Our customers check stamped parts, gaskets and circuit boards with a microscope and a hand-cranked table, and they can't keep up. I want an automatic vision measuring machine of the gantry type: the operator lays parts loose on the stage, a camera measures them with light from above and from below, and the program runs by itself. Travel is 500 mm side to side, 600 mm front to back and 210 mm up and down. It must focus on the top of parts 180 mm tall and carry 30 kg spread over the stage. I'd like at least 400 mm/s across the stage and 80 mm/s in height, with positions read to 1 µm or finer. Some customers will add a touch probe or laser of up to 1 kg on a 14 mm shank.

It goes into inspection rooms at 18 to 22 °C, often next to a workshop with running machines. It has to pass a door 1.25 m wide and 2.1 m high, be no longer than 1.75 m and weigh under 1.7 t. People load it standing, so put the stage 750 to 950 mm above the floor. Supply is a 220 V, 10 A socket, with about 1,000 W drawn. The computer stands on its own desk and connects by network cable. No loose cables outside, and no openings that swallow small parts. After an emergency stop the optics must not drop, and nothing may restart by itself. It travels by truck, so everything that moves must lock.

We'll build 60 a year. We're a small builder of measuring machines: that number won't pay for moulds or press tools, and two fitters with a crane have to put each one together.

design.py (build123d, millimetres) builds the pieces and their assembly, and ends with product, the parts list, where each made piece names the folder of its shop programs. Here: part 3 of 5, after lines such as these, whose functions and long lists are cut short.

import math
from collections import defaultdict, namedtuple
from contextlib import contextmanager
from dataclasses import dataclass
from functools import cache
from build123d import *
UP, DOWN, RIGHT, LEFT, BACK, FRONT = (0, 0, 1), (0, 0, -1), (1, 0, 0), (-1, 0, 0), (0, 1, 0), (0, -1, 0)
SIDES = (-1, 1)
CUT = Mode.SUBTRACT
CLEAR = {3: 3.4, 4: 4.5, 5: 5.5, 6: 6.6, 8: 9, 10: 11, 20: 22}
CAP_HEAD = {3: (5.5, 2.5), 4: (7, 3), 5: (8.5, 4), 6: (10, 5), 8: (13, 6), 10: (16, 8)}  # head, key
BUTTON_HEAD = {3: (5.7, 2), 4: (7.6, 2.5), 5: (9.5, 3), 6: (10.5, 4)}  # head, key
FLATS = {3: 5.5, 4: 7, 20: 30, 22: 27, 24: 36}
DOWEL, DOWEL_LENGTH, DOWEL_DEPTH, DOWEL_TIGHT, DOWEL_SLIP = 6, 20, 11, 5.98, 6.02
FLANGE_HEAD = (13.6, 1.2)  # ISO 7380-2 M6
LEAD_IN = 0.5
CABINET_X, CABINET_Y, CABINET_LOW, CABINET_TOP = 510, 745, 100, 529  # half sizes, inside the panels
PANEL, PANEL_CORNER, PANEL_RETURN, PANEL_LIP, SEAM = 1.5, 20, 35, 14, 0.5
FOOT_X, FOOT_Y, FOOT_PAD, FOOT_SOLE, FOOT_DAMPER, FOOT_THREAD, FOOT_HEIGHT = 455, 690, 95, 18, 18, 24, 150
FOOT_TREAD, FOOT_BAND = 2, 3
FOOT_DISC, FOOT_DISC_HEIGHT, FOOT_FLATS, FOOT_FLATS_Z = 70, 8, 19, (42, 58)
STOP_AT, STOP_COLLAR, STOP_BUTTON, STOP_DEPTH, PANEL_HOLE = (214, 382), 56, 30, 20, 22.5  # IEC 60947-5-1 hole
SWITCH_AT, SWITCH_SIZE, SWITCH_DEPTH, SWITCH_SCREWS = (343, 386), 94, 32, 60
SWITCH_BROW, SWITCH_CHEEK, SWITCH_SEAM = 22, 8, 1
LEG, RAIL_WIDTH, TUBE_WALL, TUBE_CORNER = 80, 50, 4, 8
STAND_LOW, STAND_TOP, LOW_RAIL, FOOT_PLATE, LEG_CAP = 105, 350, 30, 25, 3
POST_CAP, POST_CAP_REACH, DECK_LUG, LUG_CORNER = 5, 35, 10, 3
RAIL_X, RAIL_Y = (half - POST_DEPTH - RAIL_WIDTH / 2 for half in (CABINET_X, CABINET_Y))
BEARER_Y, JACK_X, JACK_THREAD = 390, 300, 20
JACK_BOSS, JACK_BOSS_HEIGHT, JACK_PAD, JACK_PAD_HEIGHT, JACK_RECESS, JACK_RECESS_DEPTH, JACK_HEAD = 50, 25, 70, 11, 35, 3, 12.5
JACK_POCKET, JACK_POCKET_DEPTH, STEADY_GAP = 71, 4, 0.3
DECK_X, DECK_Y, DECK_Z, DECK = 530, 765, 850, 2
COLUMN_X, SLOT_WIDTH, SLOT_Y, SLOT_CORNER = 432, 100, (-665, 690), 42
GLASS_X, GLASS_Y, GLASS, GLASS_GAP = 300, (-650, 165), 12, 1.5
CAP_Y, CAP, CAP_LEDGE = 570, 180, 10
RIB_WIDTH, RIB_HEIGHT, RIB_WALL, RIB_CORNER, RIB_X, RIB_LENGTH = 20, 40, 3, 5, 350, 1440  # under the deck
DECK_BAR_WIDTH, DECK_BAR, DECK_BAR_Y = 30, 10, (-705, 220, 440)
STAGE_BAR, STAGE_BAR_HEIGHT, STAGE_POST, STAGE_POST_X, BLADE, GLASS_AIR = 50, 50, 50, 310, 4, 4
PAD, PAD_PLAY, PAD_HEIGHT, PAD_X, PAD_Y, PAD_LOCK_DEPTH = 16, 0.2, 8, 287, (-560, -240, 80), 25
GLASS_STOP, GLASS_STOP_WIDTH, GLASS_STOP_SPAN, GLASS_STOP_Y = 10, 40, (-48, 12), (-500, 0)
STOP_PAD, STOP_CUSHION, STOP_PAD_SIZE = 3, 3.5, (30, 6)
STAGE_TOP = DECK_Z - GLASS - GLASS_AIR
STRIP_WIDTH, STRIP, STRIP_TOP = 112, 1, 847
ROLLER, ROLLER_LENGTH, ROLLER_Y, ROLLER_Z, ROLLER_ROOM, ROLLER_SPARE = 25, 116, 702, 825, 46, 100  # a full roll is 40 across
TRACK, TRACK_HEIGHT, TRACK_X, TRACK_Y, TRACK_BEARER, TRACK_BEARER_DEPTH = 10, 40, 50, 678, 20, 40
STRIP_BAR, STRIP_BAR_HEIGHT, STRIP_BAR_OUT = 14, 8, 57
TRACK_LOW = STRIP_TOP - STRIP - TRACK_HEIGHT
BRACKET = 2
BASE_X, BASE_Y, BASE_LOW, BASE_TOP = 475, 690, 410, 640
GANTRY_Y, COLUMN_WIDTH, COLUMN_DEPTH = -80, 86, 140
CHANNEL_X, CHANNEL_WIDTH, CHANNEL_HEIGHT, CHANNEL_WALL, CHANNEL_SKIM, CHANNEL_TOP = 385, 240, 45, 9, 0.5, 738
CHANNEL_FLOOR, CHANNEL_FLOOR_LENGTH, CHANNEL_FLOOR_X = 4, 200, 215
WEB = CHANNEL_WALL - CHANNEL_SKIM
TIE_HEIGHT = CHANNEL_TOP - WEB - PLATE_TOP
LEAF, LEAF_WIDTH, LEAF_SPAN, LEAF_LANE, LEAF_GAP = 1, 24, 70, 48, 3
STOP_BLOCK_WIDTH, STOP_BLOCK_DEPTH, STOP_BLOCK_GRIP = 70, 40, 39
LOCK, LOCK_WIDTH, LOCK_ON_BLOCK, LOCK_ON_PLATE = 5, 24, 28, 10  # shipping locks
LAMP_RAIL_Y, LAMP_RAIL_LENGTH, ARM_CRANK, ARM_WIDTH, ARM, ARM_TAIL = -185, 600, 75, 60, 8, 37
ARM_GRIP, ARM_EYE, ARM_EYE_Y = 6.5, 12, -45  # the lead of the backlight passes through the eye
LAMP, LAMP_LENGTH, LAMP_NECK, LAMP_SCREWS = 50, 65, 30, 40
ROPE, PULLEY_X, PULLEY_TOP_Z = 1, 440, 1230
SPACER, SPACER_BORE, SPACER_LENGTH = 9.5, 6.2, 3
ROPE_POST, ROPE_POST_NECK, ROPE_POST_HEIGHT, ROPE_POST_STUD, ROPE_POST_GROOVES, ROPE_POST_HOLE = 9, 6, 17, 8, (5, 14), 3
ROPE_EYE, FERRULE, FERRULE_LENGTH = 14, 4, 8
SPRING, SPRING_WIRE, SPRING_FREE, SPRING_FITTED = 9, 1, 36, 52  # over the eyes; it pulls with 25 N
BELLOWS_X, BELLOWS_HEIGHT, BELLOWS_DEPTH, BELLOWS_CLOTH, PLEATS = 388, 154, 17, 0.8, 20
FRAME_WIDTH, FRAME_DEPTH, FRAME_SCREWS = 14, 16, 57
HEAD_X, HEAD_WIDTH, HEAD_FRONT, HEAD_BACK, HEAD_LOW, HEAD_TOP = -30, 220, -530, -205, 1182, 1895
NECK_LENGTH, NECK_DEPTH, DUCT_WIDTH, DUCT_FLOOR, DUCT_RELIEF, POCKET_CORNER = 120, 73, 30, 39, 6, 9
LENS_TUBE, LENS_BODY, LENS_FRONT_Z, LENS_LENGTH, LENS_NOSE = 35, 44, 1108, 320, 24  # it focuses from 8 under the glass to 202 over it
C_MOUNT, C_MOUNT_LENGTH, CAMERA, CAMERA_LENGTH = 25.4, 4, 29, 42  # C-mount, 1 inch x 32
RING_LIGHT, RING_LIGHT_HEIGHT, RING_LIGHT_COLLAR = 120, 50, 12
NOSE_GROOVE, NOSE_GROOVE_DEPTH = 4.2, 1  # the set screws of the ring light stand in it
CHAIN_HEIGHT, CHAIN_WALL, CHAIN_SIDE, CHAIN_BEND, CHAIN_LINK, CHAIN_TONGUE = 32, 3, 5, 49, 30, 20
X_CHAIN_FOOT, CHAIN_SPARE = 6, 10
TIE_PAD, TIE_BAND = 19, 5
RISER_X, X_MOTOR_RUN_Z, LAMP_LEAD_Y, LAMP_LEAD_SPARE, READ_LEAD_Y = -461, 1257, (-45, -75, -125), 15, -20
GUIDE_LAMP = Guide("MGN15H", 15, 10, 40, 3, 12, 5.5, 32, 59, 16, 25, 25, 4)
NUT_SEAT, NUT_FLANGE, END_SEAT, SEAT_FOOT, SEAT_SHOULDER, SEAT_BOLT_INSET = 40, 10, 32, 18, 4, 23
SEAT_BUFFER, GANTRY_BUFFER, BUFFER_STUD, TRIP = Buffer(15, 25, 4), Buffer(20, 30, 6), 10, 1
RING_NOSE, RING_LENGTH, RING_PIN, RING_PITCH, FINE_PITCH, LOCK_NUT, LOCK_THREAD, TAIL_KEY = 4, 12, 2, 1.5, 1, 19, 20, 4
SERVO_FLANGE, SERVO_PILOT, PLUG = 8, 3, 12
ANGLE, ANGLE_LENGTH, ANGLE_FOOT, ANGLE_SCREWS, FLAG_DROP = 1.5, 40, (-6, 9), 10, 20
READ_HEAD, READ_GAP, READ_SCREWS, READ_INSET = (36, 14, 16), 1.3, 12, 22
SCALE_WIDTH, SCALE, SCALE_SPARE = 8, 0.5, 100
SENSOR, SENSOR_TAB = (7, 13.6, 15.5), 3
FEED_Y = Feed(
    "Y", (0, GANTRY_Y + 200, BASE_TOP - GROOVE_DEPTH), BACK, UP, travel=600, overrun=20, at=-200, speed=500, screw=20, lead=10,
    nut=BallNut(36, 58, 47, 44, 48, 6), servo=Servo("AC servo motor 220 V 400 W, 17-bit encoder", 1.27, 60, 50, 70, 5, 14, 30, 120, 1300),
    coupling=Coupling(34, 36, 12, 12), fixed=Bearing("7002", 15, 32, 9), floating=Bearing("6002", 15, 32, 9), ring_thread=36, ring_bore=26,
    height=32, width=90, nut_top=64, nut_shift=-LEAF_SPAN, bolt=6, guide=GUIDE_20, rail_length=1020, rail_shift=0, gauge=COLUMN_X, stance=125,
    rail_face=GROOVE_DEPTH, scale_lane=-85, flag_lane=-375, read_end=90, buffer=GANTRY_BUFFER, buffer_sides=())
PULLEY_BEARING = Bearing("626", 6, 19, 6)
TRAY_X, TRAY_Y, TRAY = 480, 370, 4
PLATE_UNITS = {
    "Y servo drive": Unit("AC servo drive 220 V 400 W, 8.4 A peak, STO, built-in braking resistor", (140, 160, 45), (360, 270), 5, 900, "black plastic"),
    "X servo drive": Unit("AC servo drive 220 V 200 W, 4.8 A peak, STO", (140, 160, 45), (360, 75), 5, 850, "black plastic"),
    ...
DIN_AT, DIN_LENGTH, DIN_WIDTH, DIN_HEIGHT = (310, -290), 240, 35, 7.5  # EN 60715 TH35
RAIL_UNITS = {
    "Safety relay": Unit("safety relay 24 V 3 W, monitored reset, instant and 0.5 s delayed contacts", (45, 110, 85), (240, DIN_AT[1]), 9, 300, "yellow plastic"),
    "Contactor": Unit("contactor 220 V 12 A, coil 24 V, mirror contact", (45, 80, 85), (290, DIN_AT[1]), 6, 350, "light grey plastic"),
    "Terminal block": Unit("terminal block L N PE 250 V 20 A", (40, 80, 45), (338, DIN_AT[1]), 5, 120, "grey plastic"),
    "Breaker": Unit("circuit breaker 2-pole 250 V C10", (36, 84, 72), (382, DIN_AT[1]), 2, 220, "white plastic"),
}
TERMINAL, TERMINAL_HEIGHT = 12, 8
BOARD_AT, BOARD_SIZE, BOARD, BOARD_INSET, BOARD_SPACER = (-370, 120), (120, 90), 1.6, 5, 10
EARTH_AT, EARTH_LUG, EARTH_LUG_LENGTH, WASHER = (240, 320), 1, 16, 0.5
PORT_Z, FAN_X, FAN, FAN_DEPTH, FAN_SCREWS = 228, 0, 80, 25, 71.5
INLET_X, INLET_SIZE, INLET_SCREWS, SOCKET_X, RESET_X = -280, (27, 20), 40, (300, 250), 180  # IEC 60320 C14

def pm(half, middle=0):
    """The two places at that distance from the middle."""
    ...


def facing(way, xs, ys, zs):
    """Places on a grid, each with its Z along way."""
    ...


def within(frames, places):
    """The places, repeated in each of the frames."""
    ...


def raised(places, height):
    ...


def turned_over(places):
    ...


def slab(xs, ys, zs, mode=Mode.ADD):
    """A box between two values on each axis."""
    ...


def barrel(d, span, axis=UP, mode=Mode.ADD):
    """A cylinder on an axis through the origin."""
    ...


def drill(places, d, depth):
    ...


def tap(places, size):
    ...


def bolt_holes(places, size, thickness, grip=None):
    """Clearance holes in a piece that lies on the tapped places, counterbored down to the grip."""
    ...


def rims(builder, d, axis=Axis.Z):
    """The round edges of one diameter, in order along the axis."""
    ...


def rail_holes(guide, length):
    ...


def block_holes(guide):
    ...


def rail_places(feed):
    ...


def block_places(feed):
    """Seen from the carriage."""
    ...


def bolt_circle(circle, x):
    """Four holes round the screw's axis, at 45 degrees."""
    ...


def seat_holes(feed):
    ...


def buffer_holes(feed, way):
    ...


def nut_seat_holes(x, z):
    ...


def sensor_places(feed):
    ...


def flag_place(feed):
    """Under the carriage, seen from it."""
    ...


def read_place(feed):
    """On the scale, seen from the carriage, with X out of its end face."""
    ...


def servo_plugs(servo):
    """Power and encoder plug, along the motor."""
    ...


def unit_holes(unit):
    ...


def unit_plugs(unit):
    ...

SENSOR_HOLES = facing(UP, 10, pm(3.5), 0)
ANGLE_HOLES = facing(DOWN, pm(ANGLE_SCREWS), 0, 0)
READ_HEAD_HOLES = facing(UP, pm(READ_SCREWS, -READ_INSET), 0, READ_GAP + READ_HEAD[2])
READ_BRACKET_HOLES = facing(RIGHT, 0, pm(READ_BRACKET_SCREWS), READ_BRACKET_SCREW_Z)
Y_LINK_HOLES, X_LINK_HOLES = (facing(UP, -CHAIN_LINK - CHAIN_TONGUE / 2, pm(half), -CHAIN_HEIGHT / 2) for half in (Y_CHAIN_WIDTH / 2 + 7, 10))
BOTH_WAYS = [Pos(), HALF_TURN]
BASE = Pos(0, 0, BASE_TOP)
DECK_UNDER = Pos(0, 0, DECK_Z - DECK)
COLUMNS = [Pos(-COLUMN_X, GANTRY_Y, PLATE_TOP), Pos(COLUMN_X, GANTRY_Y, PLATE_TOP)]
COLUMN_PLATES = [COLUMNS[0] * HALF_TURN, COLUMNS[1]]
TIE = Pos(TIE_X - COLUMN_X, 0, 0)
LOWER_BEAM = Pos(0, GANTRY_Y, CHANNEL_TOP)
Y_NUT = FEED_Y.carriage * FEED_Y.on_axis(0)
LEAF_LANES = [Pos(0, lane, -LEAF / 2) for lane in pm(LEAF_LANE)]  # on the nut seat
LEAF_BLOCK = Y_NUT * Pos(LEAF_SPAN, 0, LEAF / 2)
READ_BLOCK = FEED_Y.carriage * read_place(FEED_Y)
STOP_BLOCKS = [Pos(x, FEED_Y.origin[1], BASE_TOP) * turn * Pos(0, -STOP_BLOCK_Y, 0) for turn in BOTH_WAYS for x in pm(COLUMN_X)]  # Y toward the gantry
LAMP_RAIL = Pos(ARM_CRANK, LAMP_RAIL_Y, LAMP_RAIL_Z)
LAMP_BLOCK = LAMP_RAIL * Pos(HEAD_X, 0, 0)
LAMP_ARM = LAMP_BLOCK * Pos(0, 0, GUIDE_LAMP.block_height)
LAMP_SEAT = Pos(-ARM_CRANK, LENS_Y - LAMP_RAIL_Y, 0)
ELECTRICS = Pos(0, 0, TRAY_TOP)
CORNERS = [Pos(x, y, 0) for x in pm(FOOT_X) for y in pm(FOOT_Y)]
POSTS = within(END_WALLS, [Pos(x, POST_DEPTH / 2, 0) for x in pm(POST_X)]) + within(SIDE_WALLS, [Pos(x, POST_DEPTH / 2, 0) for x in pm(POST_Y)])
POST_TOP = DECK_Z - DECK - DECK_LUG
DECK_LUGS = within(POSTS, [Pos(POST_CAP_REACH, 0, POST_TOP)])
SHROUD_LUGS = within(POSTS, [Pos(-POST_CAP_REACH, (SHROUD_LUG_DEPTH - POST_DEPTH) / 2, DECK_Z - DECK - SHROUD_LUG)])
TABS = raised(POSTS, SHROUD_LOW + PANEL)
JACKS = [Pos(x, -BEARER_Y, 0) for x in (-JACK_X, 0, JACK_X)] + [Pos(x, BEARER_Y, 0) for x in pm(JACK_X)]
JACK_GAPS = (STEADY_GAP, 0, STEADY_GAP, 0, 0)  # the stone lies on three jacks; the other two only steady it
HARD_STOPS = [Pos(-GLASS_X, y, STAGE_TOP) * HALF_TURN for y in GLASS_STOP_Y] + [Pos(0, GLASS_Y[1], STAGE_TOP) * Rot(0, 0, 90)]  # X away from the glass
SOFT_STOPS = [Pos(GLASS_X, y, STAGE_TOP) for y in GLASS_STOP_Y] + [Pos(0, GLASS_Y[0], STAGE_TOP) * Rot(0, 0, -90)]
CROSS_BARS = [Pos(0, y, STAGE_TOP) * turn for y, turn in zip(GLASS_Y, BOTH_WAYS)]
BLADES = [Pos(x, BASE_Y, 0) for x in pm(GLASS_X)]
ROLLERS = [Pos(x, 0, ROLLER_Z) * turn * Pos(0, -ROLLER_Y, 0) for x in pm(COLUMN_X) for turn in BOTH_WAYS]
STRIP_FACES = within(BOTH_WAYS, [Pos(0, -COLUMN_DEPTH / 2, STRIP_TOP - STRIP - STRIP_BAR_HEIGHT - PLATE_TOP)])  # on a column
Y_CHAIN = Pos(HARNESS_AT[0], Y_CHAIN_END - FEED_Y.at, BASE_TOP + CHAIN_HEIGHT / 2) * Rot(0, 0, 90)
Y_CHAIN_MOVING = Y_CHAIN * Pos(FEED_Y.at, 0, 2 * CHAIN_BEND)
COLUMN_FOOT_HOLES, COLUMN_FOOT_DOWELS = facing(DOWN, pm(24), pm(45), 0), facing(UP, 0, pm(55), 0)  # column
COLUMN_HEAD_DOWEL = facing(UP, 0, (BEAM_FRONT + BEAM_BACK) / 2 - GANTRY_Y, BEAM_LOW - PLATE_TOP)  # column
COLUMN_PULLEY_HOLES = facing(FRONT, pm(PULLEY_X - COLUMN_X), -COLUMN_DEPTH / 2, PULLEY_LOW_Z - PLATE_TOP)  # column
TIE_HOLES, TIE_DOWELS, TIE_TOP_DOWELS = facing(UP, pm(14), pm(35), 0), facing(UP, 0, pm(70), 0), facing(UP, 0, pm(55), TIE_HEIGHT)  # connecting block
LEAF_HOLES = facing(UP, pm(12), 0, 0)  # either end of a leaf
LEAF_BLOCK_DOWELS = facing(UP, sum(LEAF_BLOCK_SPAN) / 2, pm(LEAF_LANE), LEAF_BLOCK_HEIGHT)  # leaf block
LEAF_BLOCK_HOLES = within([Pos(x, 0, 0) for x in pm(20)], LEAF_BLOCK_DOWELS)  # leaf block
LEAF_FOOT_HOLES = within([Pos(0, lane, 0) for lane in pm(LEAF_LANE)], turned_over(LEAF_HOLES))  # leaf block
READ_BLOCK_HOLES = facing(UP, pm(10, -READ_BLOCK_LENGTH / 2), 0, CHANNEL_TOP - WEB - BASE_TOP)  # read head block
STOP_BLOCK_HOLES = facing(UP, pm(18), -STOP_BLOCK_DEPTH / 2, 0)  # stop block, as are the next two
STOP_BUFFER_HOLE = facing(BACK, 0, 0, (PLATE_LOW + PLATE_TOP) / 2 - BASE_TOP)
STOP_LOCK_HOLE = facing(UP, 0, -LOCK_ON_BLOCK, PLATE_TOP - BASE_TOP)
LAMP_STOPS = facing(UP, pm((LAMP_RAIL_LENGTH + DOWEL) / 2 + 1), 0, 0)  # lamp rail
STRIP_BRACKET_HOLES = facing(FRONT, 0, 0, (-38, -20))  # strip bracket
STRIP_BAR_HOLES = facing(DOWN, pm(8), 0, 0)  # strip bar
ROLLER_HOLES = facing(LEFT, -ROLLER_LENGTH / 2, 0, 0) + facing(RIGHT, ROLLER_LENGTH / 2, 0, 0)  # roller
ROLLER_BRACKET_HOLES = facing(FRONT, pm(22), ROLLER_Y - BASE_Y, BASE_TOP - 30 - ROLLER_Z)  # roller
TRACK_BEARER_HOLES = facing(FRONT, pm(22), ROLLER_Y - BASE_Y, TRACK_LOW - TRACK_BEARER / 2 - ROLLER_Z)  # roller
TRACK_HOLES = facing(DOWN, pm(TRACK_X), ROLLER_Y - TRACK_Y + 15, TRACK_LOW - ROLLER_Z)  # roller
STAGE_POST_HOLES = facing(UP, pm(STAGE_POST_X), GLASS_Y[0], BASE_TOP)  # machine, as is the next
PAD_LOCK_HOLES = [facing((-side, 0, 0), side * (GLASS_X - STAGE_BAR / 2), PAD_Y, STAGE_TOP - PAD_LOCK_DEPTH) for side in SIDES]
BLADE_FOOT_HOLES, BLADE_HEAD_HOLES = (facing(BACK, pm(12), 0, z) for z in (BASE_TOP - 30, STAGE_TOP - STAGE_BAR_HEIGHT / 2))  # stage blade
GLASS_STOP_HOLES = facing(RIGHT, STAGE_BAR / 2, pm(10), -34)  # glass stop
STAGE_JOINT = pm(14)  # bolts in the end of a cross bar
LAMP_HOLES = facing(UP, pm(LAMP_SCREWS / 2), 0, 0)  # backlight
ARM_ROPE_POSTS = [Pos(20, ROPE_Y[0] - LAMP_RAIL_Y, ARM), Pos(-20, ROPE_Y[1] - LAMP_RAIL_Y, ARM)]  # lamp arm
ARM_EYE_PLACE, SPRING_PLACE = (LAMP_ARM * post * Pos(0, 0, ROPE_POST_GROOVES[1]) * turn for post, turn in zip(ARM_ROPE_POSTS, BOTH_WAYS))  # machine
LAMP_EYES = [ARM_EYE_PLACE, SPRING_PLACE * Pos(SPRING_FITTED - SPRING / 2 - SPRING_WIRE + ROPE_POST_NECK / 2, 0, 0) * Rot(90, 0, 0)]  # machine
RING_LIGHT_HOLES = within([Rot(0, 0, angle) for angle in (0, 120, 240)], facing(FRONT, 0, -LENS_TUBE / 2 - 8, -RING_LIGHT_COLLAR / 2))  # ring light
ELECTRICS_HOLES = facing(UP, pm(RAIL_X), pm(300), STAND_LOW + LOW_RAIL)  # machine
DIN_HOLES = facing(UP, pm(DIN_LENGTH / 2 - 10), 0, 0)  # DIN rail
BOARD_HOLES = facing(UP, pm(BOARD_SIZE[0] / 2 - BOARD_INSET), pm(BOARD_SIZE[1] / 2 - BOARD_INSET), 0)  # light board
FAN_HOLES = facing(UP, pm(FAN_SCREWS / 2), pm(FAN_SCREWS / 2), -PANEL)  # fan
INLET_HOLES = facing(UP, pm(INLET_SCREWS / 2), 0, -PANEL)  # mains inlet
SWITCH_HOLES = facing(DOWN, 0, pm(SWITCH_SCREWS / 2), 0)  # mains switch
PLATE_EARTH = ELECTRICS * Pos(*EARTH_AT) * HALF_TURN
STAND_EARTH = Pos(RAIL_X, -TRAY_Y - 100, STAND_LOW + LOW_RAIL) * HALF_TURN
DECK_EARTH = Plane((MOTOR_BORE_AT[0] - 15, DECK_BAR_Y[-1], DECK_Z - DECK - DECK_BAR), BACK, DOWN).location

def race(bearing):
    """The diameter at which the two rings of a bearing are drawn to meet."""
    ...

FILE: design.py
def make_outer_ring(bearing):
    with BuildPart() as ring:
        barrel(bearing.outside, (0, bearing.width))
        chamfer(rims(ring, bearing.outside), 0.3)
        barrel(race(bearing) + 0.1, (0, bearing.width), mode=CUT)
        barrel(race(bearing) + 1.02, pm(bearing.width / 4 + 0.01, bearing.width / 2), mode=CUT)
    return ring.part


def make_lock_nut(feed):
    """Its hexagon stands clear of the bearing ring, for a socket through the motor's bore."""
    with BuildPart() as nut:
        barrel(race(feed.fixed) - 0.5, (0, 1))
        barrel(feed.ring_bore - 2, (1, RING_LENGTH))
        extrude(hexagon(feed.ring_bore - 4, RING_LENGTH), LOCK_NUT - RING_LENGTH)
        barrel(feed.fixed.bore, (0, LOCK_NUT), mode=CUT)
    return nut.part


def make_circlip(feed):
    shaft = feed.floating.bore
    with BuildPart() as clip:
        barrel(shaft + 3.5, (-1, 0))
        barrel(shaft - 0.6, (-1, 0), mode=CUT)
        slab((0, shaft), pm(0.75), (-1, 0), CUT)
    return clip.part


def make_coupling(feed):
    outside, length, grip, bore = feed.coupling
    with BuildPart() as coupling:
        for span in ((0, grip), (grip + 1.5, length - grip - 1.5), (length - grip, length)):
            barrel(outside, span, RIGHT)
        barrel(outside - 4, (0, length), RIGHT)  # diaphragm packs
        barrel(bore, (0, grip), RIGHT, CUT)
        barrel(feed.servo.shaft, (grip, length), RIGHT, CUT)
        drill(facing(UP, (grip / 2, length - grip / 2), 0, outside / 2), grip / 2, 3)  # clamp screws
    return coupling.part


def make_servo_stator(feed):
    servo = feed.servo
    half = servo.flange / 2
    with BuildPart() as motor:
        slab((0, servo.length), pm(half), pm(half))
        fillet(motor.edges().filter_by(Axis.X), 2)
        with Locations(*bolt_circle(servo.circle + 3, SERVO_FLANGE)):  # corners relieved for the screws
            Box(2 * servo.bolt + 2, 2 * servo.bolt + 2, servo.length, align=(Align.CENTER, Align.CENTER, Align.MIN), mode=CUT)
        bolt_holes(bolt_circle(servo.circle, 0), servo.bolt, SERVO_FLANGE)
        barrel(servo.pilot - 0.03, (-SERVO_PILOT, 0), RIGHT)
        barrel(servo.shaft + 0.1, (-SERVO_PILOT, 0.7 * servo.length + 1), RIGHT, CUT)
        barrel(half + 1, (2 * SERVO_FLANGE - 0.1, 0.6 * servo.length + 0.1), RIGHT, CUT)
        for x in servo_plugs(servo):
            slab(pm(9, x), (half, half + PLUG), pm(7))
    return motor.part


def make_servo_rotor(feed):
    servo = feed.servo
    with BuildPart() as rotor:
        barrel(servo.shaft, (-servo.shaft_length, 0.7 * servo.length), RIGHT)
        chamfer(rims(rotor, servo.shaft, Axis.X)[0], LEAD_IN)
        barrel(servo.flange / 2, (2 * SERVO_FLANGE, 0.6 * servo.length), RIGHT)
    return rotor.part


def make_buffer(size):
    with BuildPart() as buffer:
        barrel(size.outside, (0, size.length))
        fillet(rims(buffer, size.outside)[-1], 1)
        barrel(size.thread, (-BUFFER_STUD, 0))
    return buffer.part


def make_rope_spring():
    eye, length = (SPRING - SPRING_WIRE) / 2, SPRING_FITTED - SPRING
    with BuildPart() as spring:
        barrel(SPRING, (ROPE_POST / 2 + 1, length - ROPE_POST / 2 - 1), RIGHT)
        barrel(SPRING - 2 * SPRING_WIRE, (ROPE_POST / 2 + 1 + SPRING_WIRE, length - ROPE_POST / 2 - 1 - SPRING_WIRE), RIGHT, CUT)
        with Locations((0, 0), (length, 0)):
            Torus(eye, SPRING_WIRE / 2)
        for span in ((eye, ROPE_POST), (length - ROPE_POST, length - eye)):
            barrel(0.9 * SPRING_WIRE, span, RIGHT)
    return spring.part


def make_rope_ferrule():
    with BuildPart() as ferrule:
        barrel(FERRULE, (0, FERRULE_LENGTH), RIGHT)
        barrel(1.5 * ROPE, (0, FERRULE_LENGTH), RIGHT, CUT)
    return ferrule.part


def make_stop_pad(thickness):
    width, height = STOP_PAD_SIZE
    with BuildPart() as pad:
        slab((STOP_PAD - thickness, STOP_PAD), pm(width / 2), (GLASS_STOP_SPAN[1] - height, GLASS_STOP_SPAN[1]))
    return pad.part


def make_scale(feed):
    with BuildPart() as tape:
        slab(pm((feed.travel + SCALE_SPARE) / 2), pm(SCALE_WIDTH / 2), (0, SCALE))
    return tape.part


def make_read_head():
    length, width, height = READ_HEAD
    with BuildPart() as head:
        slab(pm(length / 2, -READ_INSET), pm(width / 2), (READ_GAP, READ_GAP + height))
        tap(READ_HEAD_HOLES, 3)
    return head.part


def make_limit_sensor():
    length, width, height = SENSOR
    with BuildPart() as sensor:
        slab(pm(length / 2), pm(width / 2), (0, height))
        slab((0, 15), pm(width / 2), (0, SENSOR_TAB))
        slab(pm(length / 2), pm(2.5), (height - 9, height), CUT)
        bolt_holes(SENSOR_HOLES, 3, SENSOR_TAB)
    return sensor.part


def chain_bend(feed):
    return (feed.stroke + feed.at) / 2 + CHAIN_SPARE


def chain_loop(feed, height):
    """A drag chain from the side: from its fixed end at the origin, round the bend, back to its moving end."""
    bend = chain_bend(feed)
    with BuildSketch(Plane.XZ) as side:
        with BuildLine():
            arc = CenterArc((bend, CHAIN_BEND), CHAIN_BEND + height / 2, -90, 180)
            inner = CenterArc((bend, CHAIN_BEND), CHAIN_BEND - height / 2, -90, 180)
            Polyline(arc @ 0, (0, -height / 2), (0, height / 2), inner @ 0)
            Polyline(arc @ 1, (feed.at, 2 * CHAIN_BEND + height / 2), (feed.at, 2 * CHAIN_BEND - height / 2), inner @ 1)
        make_face()
    return side.sketch


def make_drag_chain(feed, width):
    with BuildPart() as chain:
        extrude(chain_loop(feed, CHAIN_HEIGHT), width / 2, both=True)
        extrude(chain_loop(feed, CHAIN_HEIGHT - 2 * CHAIN_WALL), width / 2 - CHAIN_SIDE, both=True, mode=CUT)
        for start, z in ((0, 0), (feed.at, 2 * CHAIN_BEND)):  # openings between the crossbars
            with Locations(*[(x, 0, z) for x in range(start + CHAIN_LINK // 2, int(chain_bend(feed)) - CHAIN_LINK // 4, CHAIN_LINK)]):
                Box(CHAIN_LINK / 2, width - 2 * CHAIN_SIDE, CHAIN_HEIGHT + 2, mode=CUT)
    return chain.part


def make_chain_end(width, holes):
    low, half = holes[-1].position.Z, holes[-1].position.Y + 8
    with BuildPart() as link:
        slab((-CHAIN_LINK, 0), pm(width / 2), (low, CHAIN_HEIGHT / 2))
        slab((-CHAIN_LINK, 0), pm(width / 2 - CHAIN_SIDE), pm(CHAIN_HEIGHT / 2 - CHAIN_WALL), CUT)
        slab((-CHAIN_LINK - CHAIN_TONGUE, -CHAIN_LINK), pm(half), (low, low + CHAIN_WALL))
        bolt_holes(holes, 4, CHAIN_WALL)
    return link.part


# ---------------------------------------------------------------- bought: seals


def make_strip_roller():
    """A spring inside winds the strip up."""
    with BuildPart() as roller:
        barrel(ROLLER, pm(STRIP_WIDTH / 2), RIGHT)
        barrel(12, pm(ROLLER_LENGTH / 2), RIGHT)
        tap(ROLLER_HOLES, 5)
    return roller.part

def make_slot_strip(way):
    """From its roller over the tracks to the column; way is -1 for the front strips, 1 for the rear ones."""
    length = ROLLER_Y - way * GANTRY_Y - COLUMN_DEPTH / 2 - STRIP_BAR_OUT + STRIP_BAR / 2
    wound = ROLLER_SPARE + FEED_Y.stroke + way * FEED_Y.at
    roll = math.sqrt(ROLLER ** 2 / 4 + wound * STRIP / math.pi)
    top = [(0, roll - STRIP / 4), (ROLLER_Y - TRACK_Y, STRIP_TOP - ROLLER_Z), (length, STRIP_TOP - ROLLER_Z)]
    with BuildPart() as strip:
        with BuildSketch(Plane.YZ):
            Circle(roll)
            Polygon(*[(y, z - STRIP) for y, z in top], *reversed(top), align=None)
            Circle(ROLLER / 2 + 0.05, mode=CUT)
        extrude(amount=STRIP_WIDTH / 2, both=True)
    return strip.part


def make_strip_bar():
    with BuildPart() as bar:
        slab(pm(COLUMN_WIDTH / 2), pm(STRIP_BAR / 2), (0, STRIP_BAR_HEIGHT))
        drill(STRIP_BAR_HOLES, 4, STRIP_BAR_HEIGHT)
    return bar.part


def bellows_length(side):
    return BELLOWS_X - side * HEAD_X - NECK_LENGTH / 2 - FRAME_WIDTH


def make_bellows(side):
    length = bellows_length(side)
    folds = [(1 + k * (length - 2) / (2 * PLEATS), (BELLOWS_DEPTH - 2 * BELLOWS_CLOTH) * (k % 2)) for k in range(2 * PLEATS + 1)]
    with BuildPart() as bellows:
        with BuildSketch(Plane.XZ):
            Polygon(*folds, *[(x, z + 2 * BELLOWS_CLOTH) for x, z in reversed(folds)], align=None)
            with Locations((0, 0), (length - 1, 0)):  # cuffs
                Rectangle(1, BELLOWS_DEPTH, align=Align.MIN)
        extrude(amount=BELLOWS_HEIGHT / 2, both=True)
    return bellows.part


def make_bellows_frame():
    with BuildPart() as frame:
        slab(pm(FRAME_WIDTH / 2), pm(BELLOWS_HEIGHT / 2), (0, FRAME_DEPTH))
        bolt_holes(facing(UP, 0, pm(FRAME_SCREWS), 0), 6, FRAME_DEPTH, grip=10)
    return frame.part


# ---------------------------------------------------------------- bought: optics


def make_zoom_lens():
    low, high = pm(NOSE_GROOVE / 2, LENS_NOSE - RING_LIGHT_COLLAR / 2)
    with BuildPart() as lens:
        barrel(LENS_TUBE, (0, low))
        barrel(LENS_TUBE - 2 * NOSE_GROOVE_DEPTH, (low, high))
        barrel(LENS_TUBE, (high, LENS_LENGTH))
        barrel(LENS_BODY, (LENS_NOSE, 175))
        slab(pm(18), (0, 60), (75, 165))  # zoom motor
        barrel(LENS_BODY, (LENS_LENGTH - 10, LENS_LENGTH))  # collar that rests on the clamp
        barrel(C_MOUNT, (LENS_LENGTH, LENS_LENGTH + C_MOUNT_LENGTH))
        barrel(LENS_TUBE - 9, (0, 3), mode=CUT)
    return lens.part


def make_camera():
    with BuildPart() as camera:
        slab(pm(CAMERA / 2), pm(CAMERA / 2), (0, CAMERA_LENGTH))
        fillet(camera.edges().filter_by(Axis.Z), 2)
        barrel(C_MOUNT, (0, C_MOUNT_LENGTH + 3), mode=CUT)
        for x in pm(7):  # network and supply plugs
            slab(pm(5.5, x), pm(7), (CAMERA_LENGTH, CAMERA_LENGTH + PLUG))
    return camera.part


def make_ring_light():
    bore, rim, low = LENS_TUBE / 2 + 0.02, RING_LIGHT / 2, -RING_LIGHT_HEIGHT
    with BuildPart() as light:
        with BuildSketch(Plane.XZ):  # five rings of LEDs sit on the inner cone
            Polygon((bore, 0), (bore, -LENS_NOSE), (rim - 4, low), (rim, low), (rim, -RING_LIGHT_COLLAR), (bore + 8, -RING_LIGHT_COLLAR), (bore + 8, 0), align=None)
        revolve(axis=Axis.Z)
        drill(raised(RING_LIGHT_HOLES, 1), 4, 10)
    return light.part


def make_backlight():
    with BuildPart() as lamp:
        barrel(LAMP, (-LAMP_LENGTH, 0))
        barrel(LAMP_NECK - 0.1, (0, ARM - 1))
        tap(LAMP_HOLES, 3)
    return lamp.part


# ---------------------------------------------------------------- bought: electrics


def unit_case(unit):
    width, length, height = unit.size
    slab(pm(width / 2), pm(length / 2), (0, height))
    for y in unit_plugs(unit):
        slab(pm(TERMINAL * 0.75), pm(TERMINAL / 2, y), (height, height + TERMINAL_HEIGHT))


def make_plate_unit(name):
    unit = PLATE_UNITS[name]
    with BuildPart() as case:
        unit_case(unit)
        slab(pm(unit.size[0] / 2), pm(unit.size[1] / 2 + 14), (0, BRACKET))
        bolt_holes(unit_holes(unit), 4, BRACKET)
    return case.part


def make_rail_unit(name):
    with BuildPart() as case:
        unit_case(RAIL_UNITS[name])
        slab(pm(DIN_LENGTH), pm(DIN_WIDTH / 2 - 0.6), (0, DIN_HEIGHT), CUT)
        slab(pm(DIN_LENGTH), pm(DIN_WIDTH / 2), (DIN_HEIGHT - 1, DIN_HEIGHT), CUT)
    return case.part


def make_din_rail():
    with BuildPart() as rail:
        slab(pm(DIN_LENGTH / 2), pm(DIN_WIDTH / 2 - 4), (0, DIN_HEIGHT))
        slab(pm(DIN_LENGTH / 2), pm(DIN_WIDTH / 2), (DIN_HEIGHT - 1, DIN_HEIGHT))
        slab(pm(DIN_LENGTH / 2), pm(DIN_WIDTH / 2 - 5), (1, DIN_HEIGHT), CUT)
        bolt_holes(DIN_HOLES, 4, 1)
    return rail.part


def make_stop_collar():
    with BuildPart() as collar:
        barrel(STOP_COLLAR, (0, STOP_DEPTH))
        barrel(STOP_COLLAR - 10, (4, STOP_DEPTH), mode=CUT)
        fillet(collar.edges().group_by(Axis.Z)[-1], 2)
        barrel(22, (-14, 0))
        barrel(20, (-40, -14))  # contact block
    return collar.part


def make_stop_button():
    with BuildPart() as button:
        barrel(STOP_BUTTON / 2, (4, STOP_DEPTH / 2))
        barrel(STOP_BUTTON, (STOP_DEPTH / 2, STOP_DEPTH))
        fillet(rims(button, STOP_BUTTON)[-1], 4)
    return button.part


def make_reset_button():
    with BuildPart() as button:
        barrel(28, (0, 6))
        barrel(20, (6, 9))
        barrel(22, (-14, 0))
        barrel(20, (-28, -14))  # contact block
    return button.part


def switch_profile(inset):
    """The switch housing from the side, that far under its skin."""
    with BuildSketch(Plane.YZ) as profile:
        Rectangle(SWITCH_SIZE - 2 * inset, SWITCH_DEPTH - inset, align=(Align.CENTER, Align.MIN))
        low, high = profile.vertices().group_by(Axis.Y)[-1].sort_by(Axis.X)
        fillet(high, SWITCH_BROW - inset)
        fillet(profile.vertices().sort_by_distance(low)[0], 5 - inset)
    return profile.sketch


def make_mains_switch():
    lid = SWITCH_SIZE / 2 - SWITCH_CHEEK
    with BuildPart() as housing:
        extrude(switch_profile(0), SWITCH_SIZE / 2, both=True)
        fillet([edge for face in housing.faces().filter_by(Axis.X) for edge in face.edges() if edge.center().Z > 0], 3)
        for x in pm(lid):  # seams between the lid and its cheeks
            slab(pm(SWITCH_SEAM / 2, x), pm(SWITCH_SIZE), (0, SWITCH_DEPTH), CUT)
        extrude(switch_profile(SWITCH_SEAM), lid + SWITCH_SEAM, both=True)
        barrel(20, (-15, 0))
        tap(SWITCH_HOLES, 4)
        for side in SIDES:  # its back is hollow
            slab((side * 14, side * (SWITCH_SIZE / 2 - 3)), pm(SWITCH_SIZE / 2 - 4), (0, SWITCH_DEPTH / 2), CUT)
    return housing.part


def make_mains_inlet():
    width, height = INLET_SIZE
    with BuildPart() as inlet:
        slab(pm(width / 2), pm(height / 2), (-30, 0))
        slab(pm(INLET_SCREWS / 2 + 5), pm(height / 2 + 1), (-PANEL - 6, -PANEL))
        slab(pm(width / 2 - 1.5), pm(height / 2 - 1.5), (-16, 0), CUT)
        for x, y in ((-7, -2), (0, 2), (7, -2)):
            slab(pm(1, x), pm(2, y), (-16, -3))
        drill(INLET_HOLES, 3, 6)
    return inlet.part


def make_network_socket():
    with BuildPart() as socket:
        barrel(28, (0, 3))
        barrel(22, (-28, 0))
        slab(pm(6), pm(4), (-12, 3), CUT)
    return socket.part


def make_fan():
    with BuildPart() as fan:
        with BuildSketch(Plane.XY.offset(-PANEL)):
            RectangleRounded(FAN, FAN, 4)
            Circle(FAN / 2 - 2, mode=CUT)
            Circle(FAN / 5)
            with PolarLocations(FAN / 3, 7):  # blades
                Rectangle(FAN / 3 - 2, 2)
        extrude(amount=-FAN_DEPTH)
        tap(FAN_HOLES, 4)
    return fan.part


def make_earth_lug():
    with BuildPart() as lug:
        barrel(9, (0, EARTH_LUG))
        slab((0, EARTH_LUG_LENGTH / 2), pm(2), (0, EARTH_LUG))
        slab((EARTH_LUG_LENGTH / 2, EARTH_LUG_LENGTH), pm(2), (0, 4))
        barrel(CLEAR[4], (0, EARTH_LUG), mode=CUT)
    return lug.part


def make_cable_tie(tie):
    with BuildPart() as mount:
        slab(pm(TIE_PAD / 2), pm(TIE_PAD / 2), (0, 1.5))
        with BuildSketch(Plane.YZ):
            Rectangle(TIE_BAND, tie.middle, align=(Align.CENTER, Align.MIN))
            with Locations((0, tie.middle)):
                RectangleRounded(tie.width + 2, tie.height + 2, 3)
                RectangleRounded(tie.width, tie.height, 2, mode=CUT)
        extrude(amount=TIE_BAND / 2, both=True)
    return mount.part


def make_toothed_washer():
    with BuildPart() as washer:
        with BuildSketch():
            Circle(4)
            Circle(CLEAR[4] / 2, mode=CUT)
            with PolarLocations(4, 8):
                Rectangle(2, 1, mode=CUT)
        extrude(amount=WASHER)
    return washer.part


# ---------------------------------------------------------------- bought: feet and fasteners


def make_foot():
    """The stem and the disc on which it stands in the rubber."""
    with BuildPart() as foot:
        barrel(FOOT_DISC, (FOOT_SOLE, FOOT_SOLE + FOOT_DISC_HEIGHT))
        barrel(FOOT_THREAD, (FOOT_SOLE, FOOT_HEIGHT))
        for side in SIDES:  # spanner flats
            slab((side * FOOT_FLATS / 2, side * FOOT_THREAD), pm(FOOT_THREAD), FOOT_FLATS_Z, CUT)
    return foot.part


def make_foot_damper():
    """The machine's whole weight passes through this rubber to the floor."""
    stem, disc, rim = FOOT_THREAD / 2 + 0.1, FOOT_DISC / 2, FOOT_PAD / 2
    over, top = FOOT_SOLE + FOOT_DISC_HEIGHT, FOOT_SOLE + FOOT_DAMPER
    with BuildPart() as damper:
        with BuildSketch(Plane.XZ):
            Polygon((0, 0), (rim - FOOT_BAND, 0), (rim - FOOT_BAND, FOOT_SOLE), (rim, FOOT_SOLE), (rim, top - FOOT_DAMPER / 2), (stem + 6, top),
                    (stem, top), (stem, over), (disc, over), (disc, FOOT_SOLE), (0, FOOT_SOLE), align=None)
        revolve(axis=Axis.Z)
    return damper.part


def make_foot_band():
    with BuildPart() as band:
        barrel(FOOT_PAD, (FOOT_TREAD, FOOT_SOLE))
        fillet(rims(band, FOOT_PAD)[0], 2)
        barrel(FOOT_PAD - 2 * FOOT_BAND, (FOOT_TREAD, FOOT_SOLE), mode=CUT)
    return band.part


def hexagon(flats, z):
    with BuildSketch(Plane.XY.offset(z)) as section:
        RegularPolygon(flats / 2, 6, major_radius=False)
    return section.sketch


def make_cap_screw(size, length):
    head, key = CAP_HEAD[size]
    with BuildPart() as screw:
        barrel(head, (0, size))
        barrel(size, (-length, 0))
        extrude(hexagon(key, size), -0.55 * size, mode=CUT)
    return screw.part


def make_button_screw(size, length):
    head, key = BUTTON_HEAD[size]
    with BuildPart() as screw:
        barrel(head, (0, 0.55 * size))
        fillet(rims(screw, head)[-1], 0.45 * size)
        barrel(size, (-length, 0))
        extrude(hexagon(key, 0.55 * size), -size / 3, mode=CUT)
    return screw.part


def make_flange_screw(size, length):
    with BuildPart() as screw:
        add(make_button_screw(size, length))
        barrel(FLANGE_HEAD[0], (0, FLANGE_HEAD[1]))
    return screw.part


def make_jack_bolt():
    with BuildPart() as bolt:
        extrude(hexagon(FLATS[JACK_THREAD], 0), JACK_HEAD)
        barrel(JACK_THREAD, (-50, 0))
    return bolt.part


def make_nut(size, height):
    with BuildPart() as nut:
        extrude(hexagon(FLATS[size], 0), height)
        barrel(size, (0, height), mode=CUT)
    return nut.part


def make_stud(size, length):
    with BuildPart() as stud:
        barrel(size, (-length, 0))
        chamfer(rims(stud, size)[0], 0.4)
    return stud.part


def make_dowel():
    with BuildPart() as pin:
        barrel(DOWEL, (0, DOWEL_LENGTH))
        chamfer(rims(pin, DOWEL), 0.6)
    return pin.part


def make_board_spacer():
    with BuildPart() as spacer:
        extrude(hexagon(FLATS[3], 0), BOARD_SPACER)
        barrel(3, (-6, 0))
        drill(facing(UP, 0, 0, BOARD_SPACER), 3, 7)
    return spacer.part


# ---------------------------------------------------------------- where each copy goes, in the order of assembly
# Every screw, bearing ring and standoff of the feeds, the gantry and the head goes in with thread locker.

PLACES, BODIES, JOINS, ORDER = defaultdict(list), defaultdict(list), [], []
OPEN_STEPS = [ORDER]
SCREWS, STOPS = {}, {}


def way_of(place, local=UP):
    """A direction of the place, in the machine."""
    return [round(v, 6) + 0.0 for v in (place * Pos(local)).position - place.position]


def copies(piece, body, places):
    places = places if isinstance(places, list) else [places]
    names = [f"{piece}-{len(PLACES[piece]) + k + 1}" for k in range(len(places))]
    PLACES[piece] += places
    BODIES[body] += names
    return names


def step(names, way, travel, then=None):
    """The copies leave their place along way; then is a second move that takes them outside."""
    move = {"path": [Vector(way) * travel, Vector(then)]} if then else {"from": list(way), "travel": travel}
    OPEN_STEPS[-1].append({"put": names, **move} if OPEN_STEPS[-1] else {"put": names})


def put(piece, body, places, way=None, travel=300, local=UP, then=None):
    """Copies come in from way, or each along a direction of its own."""
    names = copies(piece, body, places)
    by_way = defaultdict(list)
    for name, place in zip(names, PLACES[piece][-len(names):]):
        by_way[tuple(way or way_of(place, local))].append(name)
    for direction, some in by_way.items():
        step(some, direction, travel, then)
    return names


def screw(size, length, body, holes, grip, head="Cap", travel=None, then=None):
    piece = f"{head} screw M{size}x{length}"
    SCREWS[piece] = f"{'ISO4762' if head == 'Cap' else 'ISO7380'} M{size}x{length}"
    return put(piece, body, raised(holes, grip), travel=travel or length + size + 2, then=then)


def join(names, others, how):
    """Copy to copy; the shorter list is shared out evenly."""
    count = max(len(names), len(others))
    JOINS.extend([names[k * len(names) // count], others[k * len(others) // count], how] for k in range(count))


@contextmanager
def group(name, way, travel=300, then=None):
    steps = []
    OPEN_STEPS.append(steps)
    yield
    OPEN_STEPS.pop()
    OPEN_STEPS[-1].append({"group": name, "steps": steps})
    step([f"@{name}"], way, travel, then)


def put_bearing(bearing, inner_body, outer_body, place, way, travel=120):
    inner, outer = copies(f"Bearing {bearing.name} inner", inner_body, place), copies(f"Bearing {bearing.name} outer", outer_body, place)
    step(inner + outer, way, travel)
    return inner, outer


def put_ties(piece, body, host, along, out, points):
    join(put(piece, body, [Plane(point, along, out).location for point in points]), [host], "glue")


def put_dowels(body, host, holes):
    join(put("Dowel", body, raised(holes, -DOWEL_LENGTH / 2)), host, "press")


def put_earth_lug(place, body, then=None):
    put("Toothed washer", body, place, travel=40, then=then)
    put("Earth lug", body, raised([place], WASHER), travel=40, then=then)


def earth_thread(place, body="frame", then=None):
    put_earth_lug(place, body, then)
    screw(4, 8, body, [place], WASHER + EARTH_LUG, "Button", then=then)


def earth_sheet(place, body="frame", thickness=PANEL):
    screw(4, 10, body, turned_over([place]), thickness, "Button")
    put_earth_lug(place, body)
    put("Nut M4", body, raised([place], WASHER + EARTH_LUG), travel=40)


def build_stand():
    # MIG-welded in a jig; the floor pan is stitched on
    levels = {"Lower": STAND_LOW + LOW_RAIL / 2, "Upper": STAND_TOP - LEG / 2}
    legs = put("Leg", "frame", raised(CORNERS, CABINET_LOW + FOOT_PLATE))
    foot_plates = put("Foot plate", "frame", raised(CORNERS, CABINET_LOW), DOWN)
    join(foot_plates, legs, "weld")
    join(put("Leg cap", "frame", raised(CORNERS, STAND_TOP)), legs, "weld")
    long_rails, cross_rails = [], []
    for k, side in enumerate(SIDES):
        for level, z in levels.items():
            long_rails += put(f"{level} long rail", "frame", Pos(side * RAIL_X, 0, z), (side, 0, 0))
            cross_rails += put(f"{level} cross rail", "frame", Pos(0, side * RAIL_Y, z), (0, side, 0))
        for end in range(2):
            join(long_rails[-2:], [foot_plates[2 * k + end], legs[2 * k + end]], "weld")
            join(cross_rails[-2:], [foot_plates[k + 2 * end], legs[k + 2 * end]], "weld")
    bearers = put("Bearer", "frame", [Pos(0, y, levels["Upper"]) for y in pm(BEARER_Y)])
    for rail in long_rails[1::2]:
        join(bearers, [rail], "weld")
    bosses = put("Jack boss", "frame", raised(JACKS, STAND_TOP))
    join(bosses, bearers, "weld")
    join(put("Floor pan", "frame", Pos(0, 0, STAND_LOW), DOWN), (long_rails + cross_rails)[::2], "weld")
    posts = put("Post", "frame", raised(POSTS, STAND_LOW), local=FRONT)
    for level in range(2):
        join(posts, (cross_rails + long_rails)[level::2], "weld")
    join(put("Post cap", "frame", raised(POSTS, POST_TOP)), posts, "weld")
    join(put("Shroud tab", "frame", TABS, local=FRONT), posts, "weld")
    for k, corner in enumerate(CORNERS):
        with group(f"foot {k + 1}", DOWN, 100):
            step([name for piece in ("Foot", "Foot damper", "Foot band") for name in copies(piece, "frame", corner)], UP, 0)
            put("Thin nut M24", "frame", corner * Pos(0, 0, CABINET_LOW - FOOT_THREAD / 2))
    tops = [jack * Pos(0, 0, BASE_LOW + JACK_POCKET_DEPTH - gap) for jack, gap in zip(JACKS, JACK_GAPS)]
    put("Thin nut M20", "frame", raised(JACKS, STAND_TOP + JACK_BOSS_HEIGHT))
    bolts = put("Jack bolt", "frame", raised(tops, JACK_RECESS_DEPTH - JACK_PAD_HEIGHT - JACK_HEAD))
    pads = put("Jack pad", "frame", turned_over(tops), UP)
    join(pads, bolts, "rests")
    join(put("Granite base", "frame", BASE, travel=500), [pad for pad, gap in zip(pads, JACK_GAPS) if not gap], "rests")


def build_electrics():
    din, board_holes = ELECTRICS * Pos(*DIN_AT), within(ELECTRICS * Pos(*BOARD_AT), BOARD_HOLES)
    with group("electrics", UP, 5, then=(1100, 0, 0)):  # wired and tested on the bench
        put("Electrical plate", "frame", ELECTRICS)
        rail = put("DIN rail", "frame", din)
        screw(4, 8, "frame", within(din, DIN_HOLES), 1, "Button")
        for name, unit in RAIL_UNITS.items():
            join(put(name, "frame", ELECTRICS * Pos(*unit.at)), rail, "snap")
        for name, unit in PLATE_UNITS.items():
            put(name, "frame", ELECTRICS * Pos(*unit.at))
            screw(4, 8, "frame", within(ELECTRICS * Pos(*unit.at), unit_holes(unit)), BRACKET, "Button")
        put("Board spacer", "frame", board_holes)
        put("Light board", "frame", ELECTRICS * Pos(*BOARD_AT, BOARD_SPACER))
        screw(3, 8, "frame", board_holes, BOARD_SPACER + BOARD, "Button")
        earth_thread(PLATE_EARTH)
    for side, holes in zip(SIDES, (ELECTRICS_HOLES[:2], ELECTRICS_HOLES[2:])):
        screw(4, 10, "frame", holes, TRAY, "Button", then=(side * 100, 0, 0))
    earth_thread(STAND_EARTH)


def build_feed(feed, bed, carriage):
    """Rails, blocks, scale and sensors, then the screw drive as one unit; its seats are clocked in to the master rail."""
    name, spindle = feed.name, f"{feed.name} screw"
    onward, backward = feed.along, way_of(feed.place, LEFT)
    rails = within(feed.place, rail_places(feed))
    put(f"{name} rail", bed, rails)
    screw(feed.guide.bolt, feed.guide.bolt_length, bed, within(rails, rail_holes(feed.guide, feed.rail_length)), feed.guide.web)
    for block in block_places(feed):
        run = feed.rail_shift + (feed.rail_length + feed.guide.block_length) / 2 + 2 - feed.at - block.position.X
        OPEN_STEPS[-1].append({"put": copies(f"{name} block", carriage, feed.carriage * block), "path": [Vector(onward) * run, Vector(feed.out) * 300]})
    bed_piece = {"Y": "Granite base-1", "X": "Granite beam-1", "Z": "Z plate-1"}[name]
    join(put(f"{name} scale", bed, feed.place * read_place(feed) * Pos(-READ_INSET, 0, 0)), [bed_piece], "glue")
    sensors = within(feed.place, sensor_places(feed))
    put("Limit sensor", bed, sensors)
    screw(3, 8, bed, within(sensors, SENSOR_HOLES), SENSOR_TAB, "Button")

    def on_axis(x):
        return feed.place * feed.on_axis(x)

    def round_axis(x):
        return on_axis(x) * Rot(0, 90, 0)

    def put_buffers(end, holes):
        if holes:
            STOPS[name, end] = [f"{name} nut seat-1", put("Buffer", bed, holes, travel=30)[0]]

    seat, end, motor, nut = on_axis(feed.reach), on_axis(-feed.reach), on_axis(feed.reach + feed.seat_length), on_axis(feed.at + NUT_SEAT / 2)
    bearings_end = feed.reach + feed.bearings_end
    with group(f"{name} drive", feed.out):
        put(f"{name} motor seat", bed, seat)
        put_buffers(1, within(seat, buffer_holes(feed, LEFT)))
        for k in range(2):
            put_bearing(feed.fixed, spindle, bed, round_axis(feed.reach + SEAT_SHOULDER + k * feed.fixed.width), onward)
        put(f"{name} bearing ring", bed, round_axis(bearings_end))
        with group(f"{name} screw and nut", backward):
            shaft = copies(f"{name} ball screw", spindle, on_axis(0))
            step(shaft + copies(f"{name} ball nut", carriage, nut), UP, 0)
            put(f"{name} nut seat", carriage, on_axis(feed.at), backward, 2 * feed.reach + END_SEAT)
            screw(feed.nut.bolt, 20, carriage, within(nut, bolt_circle(feed.nut.circle, 0)), NUT_FLANGE)
            put_bearing(feed.floating, spindle, bed, round_axis(feed.tail - feed.floating.width), backward)
            join(put(f"{name} circlip", spindle, round_axis(feed.tail - feed.floating.width), backward, 20), shaft, "snap")
        put(f"{name} lock nut", spindle, round_axis(bearings_end))
        coupling = put(f"{name} coupling", spindle, on_axis(bearings_end + LOCK_THREAD), onward)
        rotor = copies(f"{name} motor rotor", spindle, motor)
        step(copies(f"{name} motor stator", bed, motor) + rotor, onward, 100)
        join(coupling, shaft + rotor, "clamp")
        screw(feed.servo.bolt, 16, bed, within(motor, bolt_circle(feed.servo.circle, 0)), SERVO_FLANGE)
        with group(f"{name} end seat", backward, 100):
            put(f"{name} end seat", bed, end)
            put_buffers(0, within(end, buffer_holes(feed, RIGHT)))
    screw(feed.bolt, 30 if feed.bolt == 6 else 25, bed, within(feed.place, seat_holes(feed)), SEAT_FOOT)


def fit_read_head(feed, body):
    """Head and bracket slide in along the scale, and are set from the end of the carriage."""
    place = feed.carriage * read_place(feed)
    with group(f"{feed.name} read head", way_of(place, RIGHT), 400):
        put("Read head", body, place)
        put("Read head bracket", body, place)
        screw(3, 8, body, within(place, READ_HEAD_HOLES), ANGLE, "Button")
    screw(3, 8, body, within(place, READ_BRACKET_HOLES), ANGLE, "Button")


def fit_flag(feed, body):
    flag = feed.carriage * flag_place(feed)
    put("Limit flag", body, flag, local=DOWN)
    screw(3, 8, body, within(flag, ANGLE_HOLES), ANGLE, "Button")


def bolt_to_blocks(feed, body):
    holes = within(within(feed.carriage, block_places(feed)), block_holes(feed.guide))
    screw(feed.guide.bolt, 20, body, holes, 20.5 - feed.guide.tap, travel=45)
    if feed is not FEED_Y:
        screw(5, 16, body, within(feed.carriage, nut_seat_holes(feed.nut_shift, feed.nut_top)), 5.5, travel=40)
        fit_read_head(feed, body)


PULLEYS = []  # body and centre


def fit_pulleys(hole, planes):
    """One screw carries a pulley, or two spacers in its stead, in each rope's plane."""
    height = 0
    for has_pulley in planes:
        for _ in range(1 if has_pulley else 3):
            put("Pulley spacer", "gantry", hole * Pos(0, 0, height), travel=40)
            height += SPACER_LENGTH
        if has_pulley:
            body, centre = f"pulley {len(PULLEYS) + 1}", hole * Pos(0, 0, height + PULLEY_BEARING.width / 2)
            with group(body, FRONT, 40):
                pulley = put("Rope pulley", body, centre)
                join(put_bearing(PULLEY_BEARING, "gantry", body, hole * Pos(0, 0, height), FRONT)[1], pulley, "glue")
            PULLEYS.append((body, centre.position))
            height += PULLEY_BEARING.width
    screw(6, 10 + 10 * len(planes), "gantry", [hole], height)


def build_gantry_stops():
    put("Stop block", "frame", STOP_BLOCKS)
    screw(10, 60, "frame", within(STOP_BLOCKS, STOP_BLOCK_HOLES), STOP_BLOCK_GRIP)
    buffers = put("Gantry buffer", "frame", within(STOP_BLOCKS, STOP_BUFFER_HOLE), travel=30)
    for end in range(2):
        STOPS["Y", end] = ["Column plate-1", buffers[2 * end]]
    parked = within(STOP_BLOCKS[:2], STOP_LOCK_HOLE)
    put("Shipping lock", "frame", parked)
    screw(8, 16, "frame", parked, LOCK)
    put("Shipping pin", "frame", within(STOP_BLOCKS[2:], STOP_LOCK_HOLE))


def build_lower_gantry():
    for side, column, plate in zip(("left", "right"), COLUMNS, COLUMN_PLATES):
        with group(f"{side} column", UP):
            put_dowels("gantry", put("Column plate", "gantry", plate), within(plate, within(TIE, TIE_DOWELS) + COLUMN_FOOT_DOWELS))
            put_dowels("gantry", put("Granite column", "gantry", column), within(column, COLUMN_HEAD_DOWEL))
            screw(10, 30, "gantry", within(column, COLUMN_FOOT_HOLES), 9.5)
            if side == "right":
                fit_flag(FEED_Y, "gantry")
    bolt_to_blocks(FEED_Y, "gantry")
    ties, leaves = within(COLUMN_PLATES, [TIE]), within(Y_NUT, LEAF_LANES)
    put_dowels("gantry", put("Connecting block", "gantry", ties), within(ties, TIE_TOP_DOWELS))
    with group("lower beam", UP, 600):
        beam = put("Lower beam", "gantry", LOWER_BEAM)
        join(put("Beam floor", "gantry", [LOWER_BEAM * Pos(x, 0, -CHANNEL_HEIGHT) for x in pm(CHANNEL_FLOOR_X)], DOWN), beam, "weld")
        with group("leaf block", DOWN):
            put_dowels("gantry", put("Leaf block", "gantry", LEAF_BLOCK), within(LEAF_BLOCK, LEAF_BLOCK_DOWELS))
            put("Drive leaf", "gantry", leaves, DOWN)
            screw(6, 12, "gantry", within(LEAF_BLOCK, LEAF_FOOT_HOLES), LEAF)
        put("Read head block", "gantry", READ_BLOCK, DOWN)
        screw(6, 20, "gantry", within(LEAF_BLOCK, LEAF_BLOCK_HOLES) + within(READ_BLOCK, READ_BLOCK_HOLES), WEB, "Button")
    screw(8, 65, "gantry", within(ties, TIE_HOLES), TIE_HEIGHT + WEB)
    screw(6, 12, "gantry", within(leaves, LEAF_HOLES), LEAF, travel=120)
    fit_read_head(FEED_Y, "gantry")

    put("Lamp rail", "gantry", LAMP_RAIL)
    screw(3, 12, "gantry", within(LAMP_RAIL, rail_holes(GUIDE_LAMP, LAMP_RAIL_LENGTH)), GUIDE_LAMP.web)
    put("Lamp block", "lamp", LAMP_BLOCK, LEFT, 650)
    put_dowels("gantry", beam, within(LAMP_RAIL, LAMP_STOPS))
    with group("lamp arm", UP):
        put("Lamp arm", "lamp", LAMP_ARM)
        put("Backlight", "lamp", LAMP_ARM * LAMP_SEAT, DOWN)
        screw(3, 12, "lamp", within(LAMP_ARM * LAMP_SEAT, LAMP_HOLES), ARM)
        posts = put("Rope post", "lamp", within(LAMP_ARM, ARM_ROPE_POSTS))
        put_ties("Lead tie", "lamp", "Lamp arm-1", BACK, UP, [LAMP_ARM.position + (0, ARM_TAIL - TIE_PAD / 2, ARM)])
        put_ties("Lead tie", "lamp", "Lamp arm-1", BACK, DOWN, [LAMP_ARM.position + (0, k * ARM_EYE_Y, 0) for k in (2, 4)])
    screw(3, 10, "lamp", within(LAMP_BLOCK, block_holes(GUIDE_LAMP)), ARM_GRIP)
    spring = copies("Rope spring", "lamp", SPRING_PLACE)
    OPEN_STEPS[-1].append({"put": spring, "in_place": "opened"})
    join(spring, posts[1:], "linked")
    put("Rope ferrule", "lamp", within(LAMP_EYES, [Pos(ROPE_EYE, 0, 0)]), UP)
    put_ties("Lead tie", "gantry", "Lower beam-1", RIGHT, UP, [(x, y, CHANNEL_TOP) for x, y in zip((*pm(ARM_CRANK), 0), (*LAMP_LEAD_Y[:2], READ_LEAD_Y))])
    for column, hole in zip(COLUMNS, COLUMN_PULLEY_HOLES):
        fit_pulleys(column * hole, (True, True))
    for body, end in (("frame", Y_CHAIN), ("gantry", Y_CHAIN_MOVING)):
        put("Y chain end", body, end)
        screw(4, 10, body, within(end, Y_LINK_HOLES), CHAIN_WALL, "Button")
    put("Y drag chain", "frame", Y_CHAIN, BACK, 800)


SLINGS = []

def build_stage():
    put("Stage stud", "frame", raised(STAGE_POST_HOLES, 20))
    put("Stage post", "frame", STAGE_POST_HOLES)
    with group("stage frame", UP, 500):
        put("Stage cross bar", "frame", CROSS_BARS)
        put("Left stage bar", "frame", Pos(-GLASS_X, 0, STAGE_TOP), LEFT)
        put("Right stage bar", "frame", Pos(GLASS_X, 0, STAGE_TOP), RIGHT)
        ends = within(BOTH_WAYS, facing(RIGHT, GLASS_X - STAGE_BAR / 2, STAGE_JOINT, -STAGE_BAR_HEIGHT / 2))
        screw(8, 65, "frame", within(CROSS_BARS, ends), STAGE_BAR)
        put("Stage blade", "frame", BLADES, BACK)
        screw(10, 20, "frame", within(BLADES, BLADE_HEAD_HOLES), BLADE)
        pads = facing(UP, pm(PAD_X), PAD_Y, DECK_Z - GLASS)
        levellers = put("Set screw M8x40", "frame", raised(turned_over(pads), PAD_HEIGHT + 40), travel=60)
        put("Locking screw", "frame", sum(PAD_LOCK_HOLES, []), travel=60)
        join(put("Glass pad", "frame", pads), levellers, "rests")
        for piece, places in (("Stop pad", HARD_STOPS), ("Stop cushion", SOFT_STOPS)):
            stops = put("Glass stop", "frame", places, local=RIGHT, travel=60)
            join(put(piece, "frame", places, local=LEFT, travel=40), stops, "glue")
            screw(6, 20, "frame", within(places, GLASS_STOP_HOLES), GLASS_STOP, "Button")
    screw(10, 70, "frame", STAGE_POST_HOLES, STAGE_TOP - BASE_TOP)
    screw(10, 20, "frame", within(BLADES, BLADE_FOOT_HOLES), BLADE)


def build_strips_and_deck():
    put("Roller bracket", "frame", ROLLERS)
    screw(6, 12, "frame", within(ROLLERS, ROLLER_BRACKET_HOLES), BRACKET, "Button")
    brackets = within(COLUMNS, STRIP_FACES)
    put("Strip bracket", "gantry", brackets, local=FRONT, travel=100)
    for bracket in brackets:
        screw(5, 12, "gantry", within(bracket, STRIP_BRACKET_HOLES), BRACKET)
    for k, column in enumerate(pm(COLUMN_X)):
        ends = ROLLERS[2 * k:2 * k + 2]
        with group(f"strip tracks {k + 1}", UP, 450):
            put("Track bearer", "frame", ends)
            put("Strip track", "frame", facing(UP, pm(TRACK_X, column), 0, TRACK_LOW))
            screw(5, 30, "frame", within(ends, TRACK_HOLES), TRACK_BEARER)
    screw(5, 12, "frame", within(ROLLERS, TRACK_BEARER_HOLES), BRACKET, "Button")
    bars = within(brackets, [Pos(0, -STRIP_BAR_OUT, 0)])
    for k, (roller, bar) in enumerate(zip(ROLLERS, bars)):
        ends = copies("Strip roller", "frame", roller) + copies("Strip bar", "gantry", bar)
        strip = copies(("Front slot strip", "Rear slot strip")[k % 2], "frame", roller)
        step(ends + strip, UP, 400)
        join(strip, ends, "glue")
        SLINGS.append([*strip, "frame", "gantry"])
        screw(5, 12, "frame", within(roller, ROLLER_HOLES), BRACKET, "Button")
        screw(4, 8, "gantry", within(bar, STRIP_BAR_HOLES), BRACKET, "Button", travel=60)
    with group("deck", UP, 400):  # stitch-welded from underneath
        deck = put("Deck", "frame", DECK_UNDER)
        ribs = put("Deck rib", "frame", [DECK_UNDER * Pos(x, 0, -RIB_HEIGHT / 2) for x in pm(RIB_X)], DOWN)
        cross_bars = put("Deck bar", "frame", [DECK_UNDER * Pos(0, y, -DECK_BAR / 2) for y in DECK_BAR_Y], DOWN)
        ledge = put("Cap ledge", "frame", DECK_UNDER * Pos(0, CAP_Y, 0), DOWN)
        lugs = put("Deck lug", "frame", DECK_LUGS, DOWN) + put("Shroud lug", "frame", SHROUD_LUGS, DOWN)
        join(ribs + cross_bars + ledge + lugs, deck, "weld")
        for rib in ribs:
            join(cross_bars, [rib], "weld")
        earth_thread(DECK_EARTH)
    for lug in DECK_LUGS:  # a long driver reaches up beside the granite
        put("Flange screw M6x14", "frame", raised(turned_over([lug]), POST_CAP), travel=25, then=Vector(way_of(lug, FRONT)) * 150)
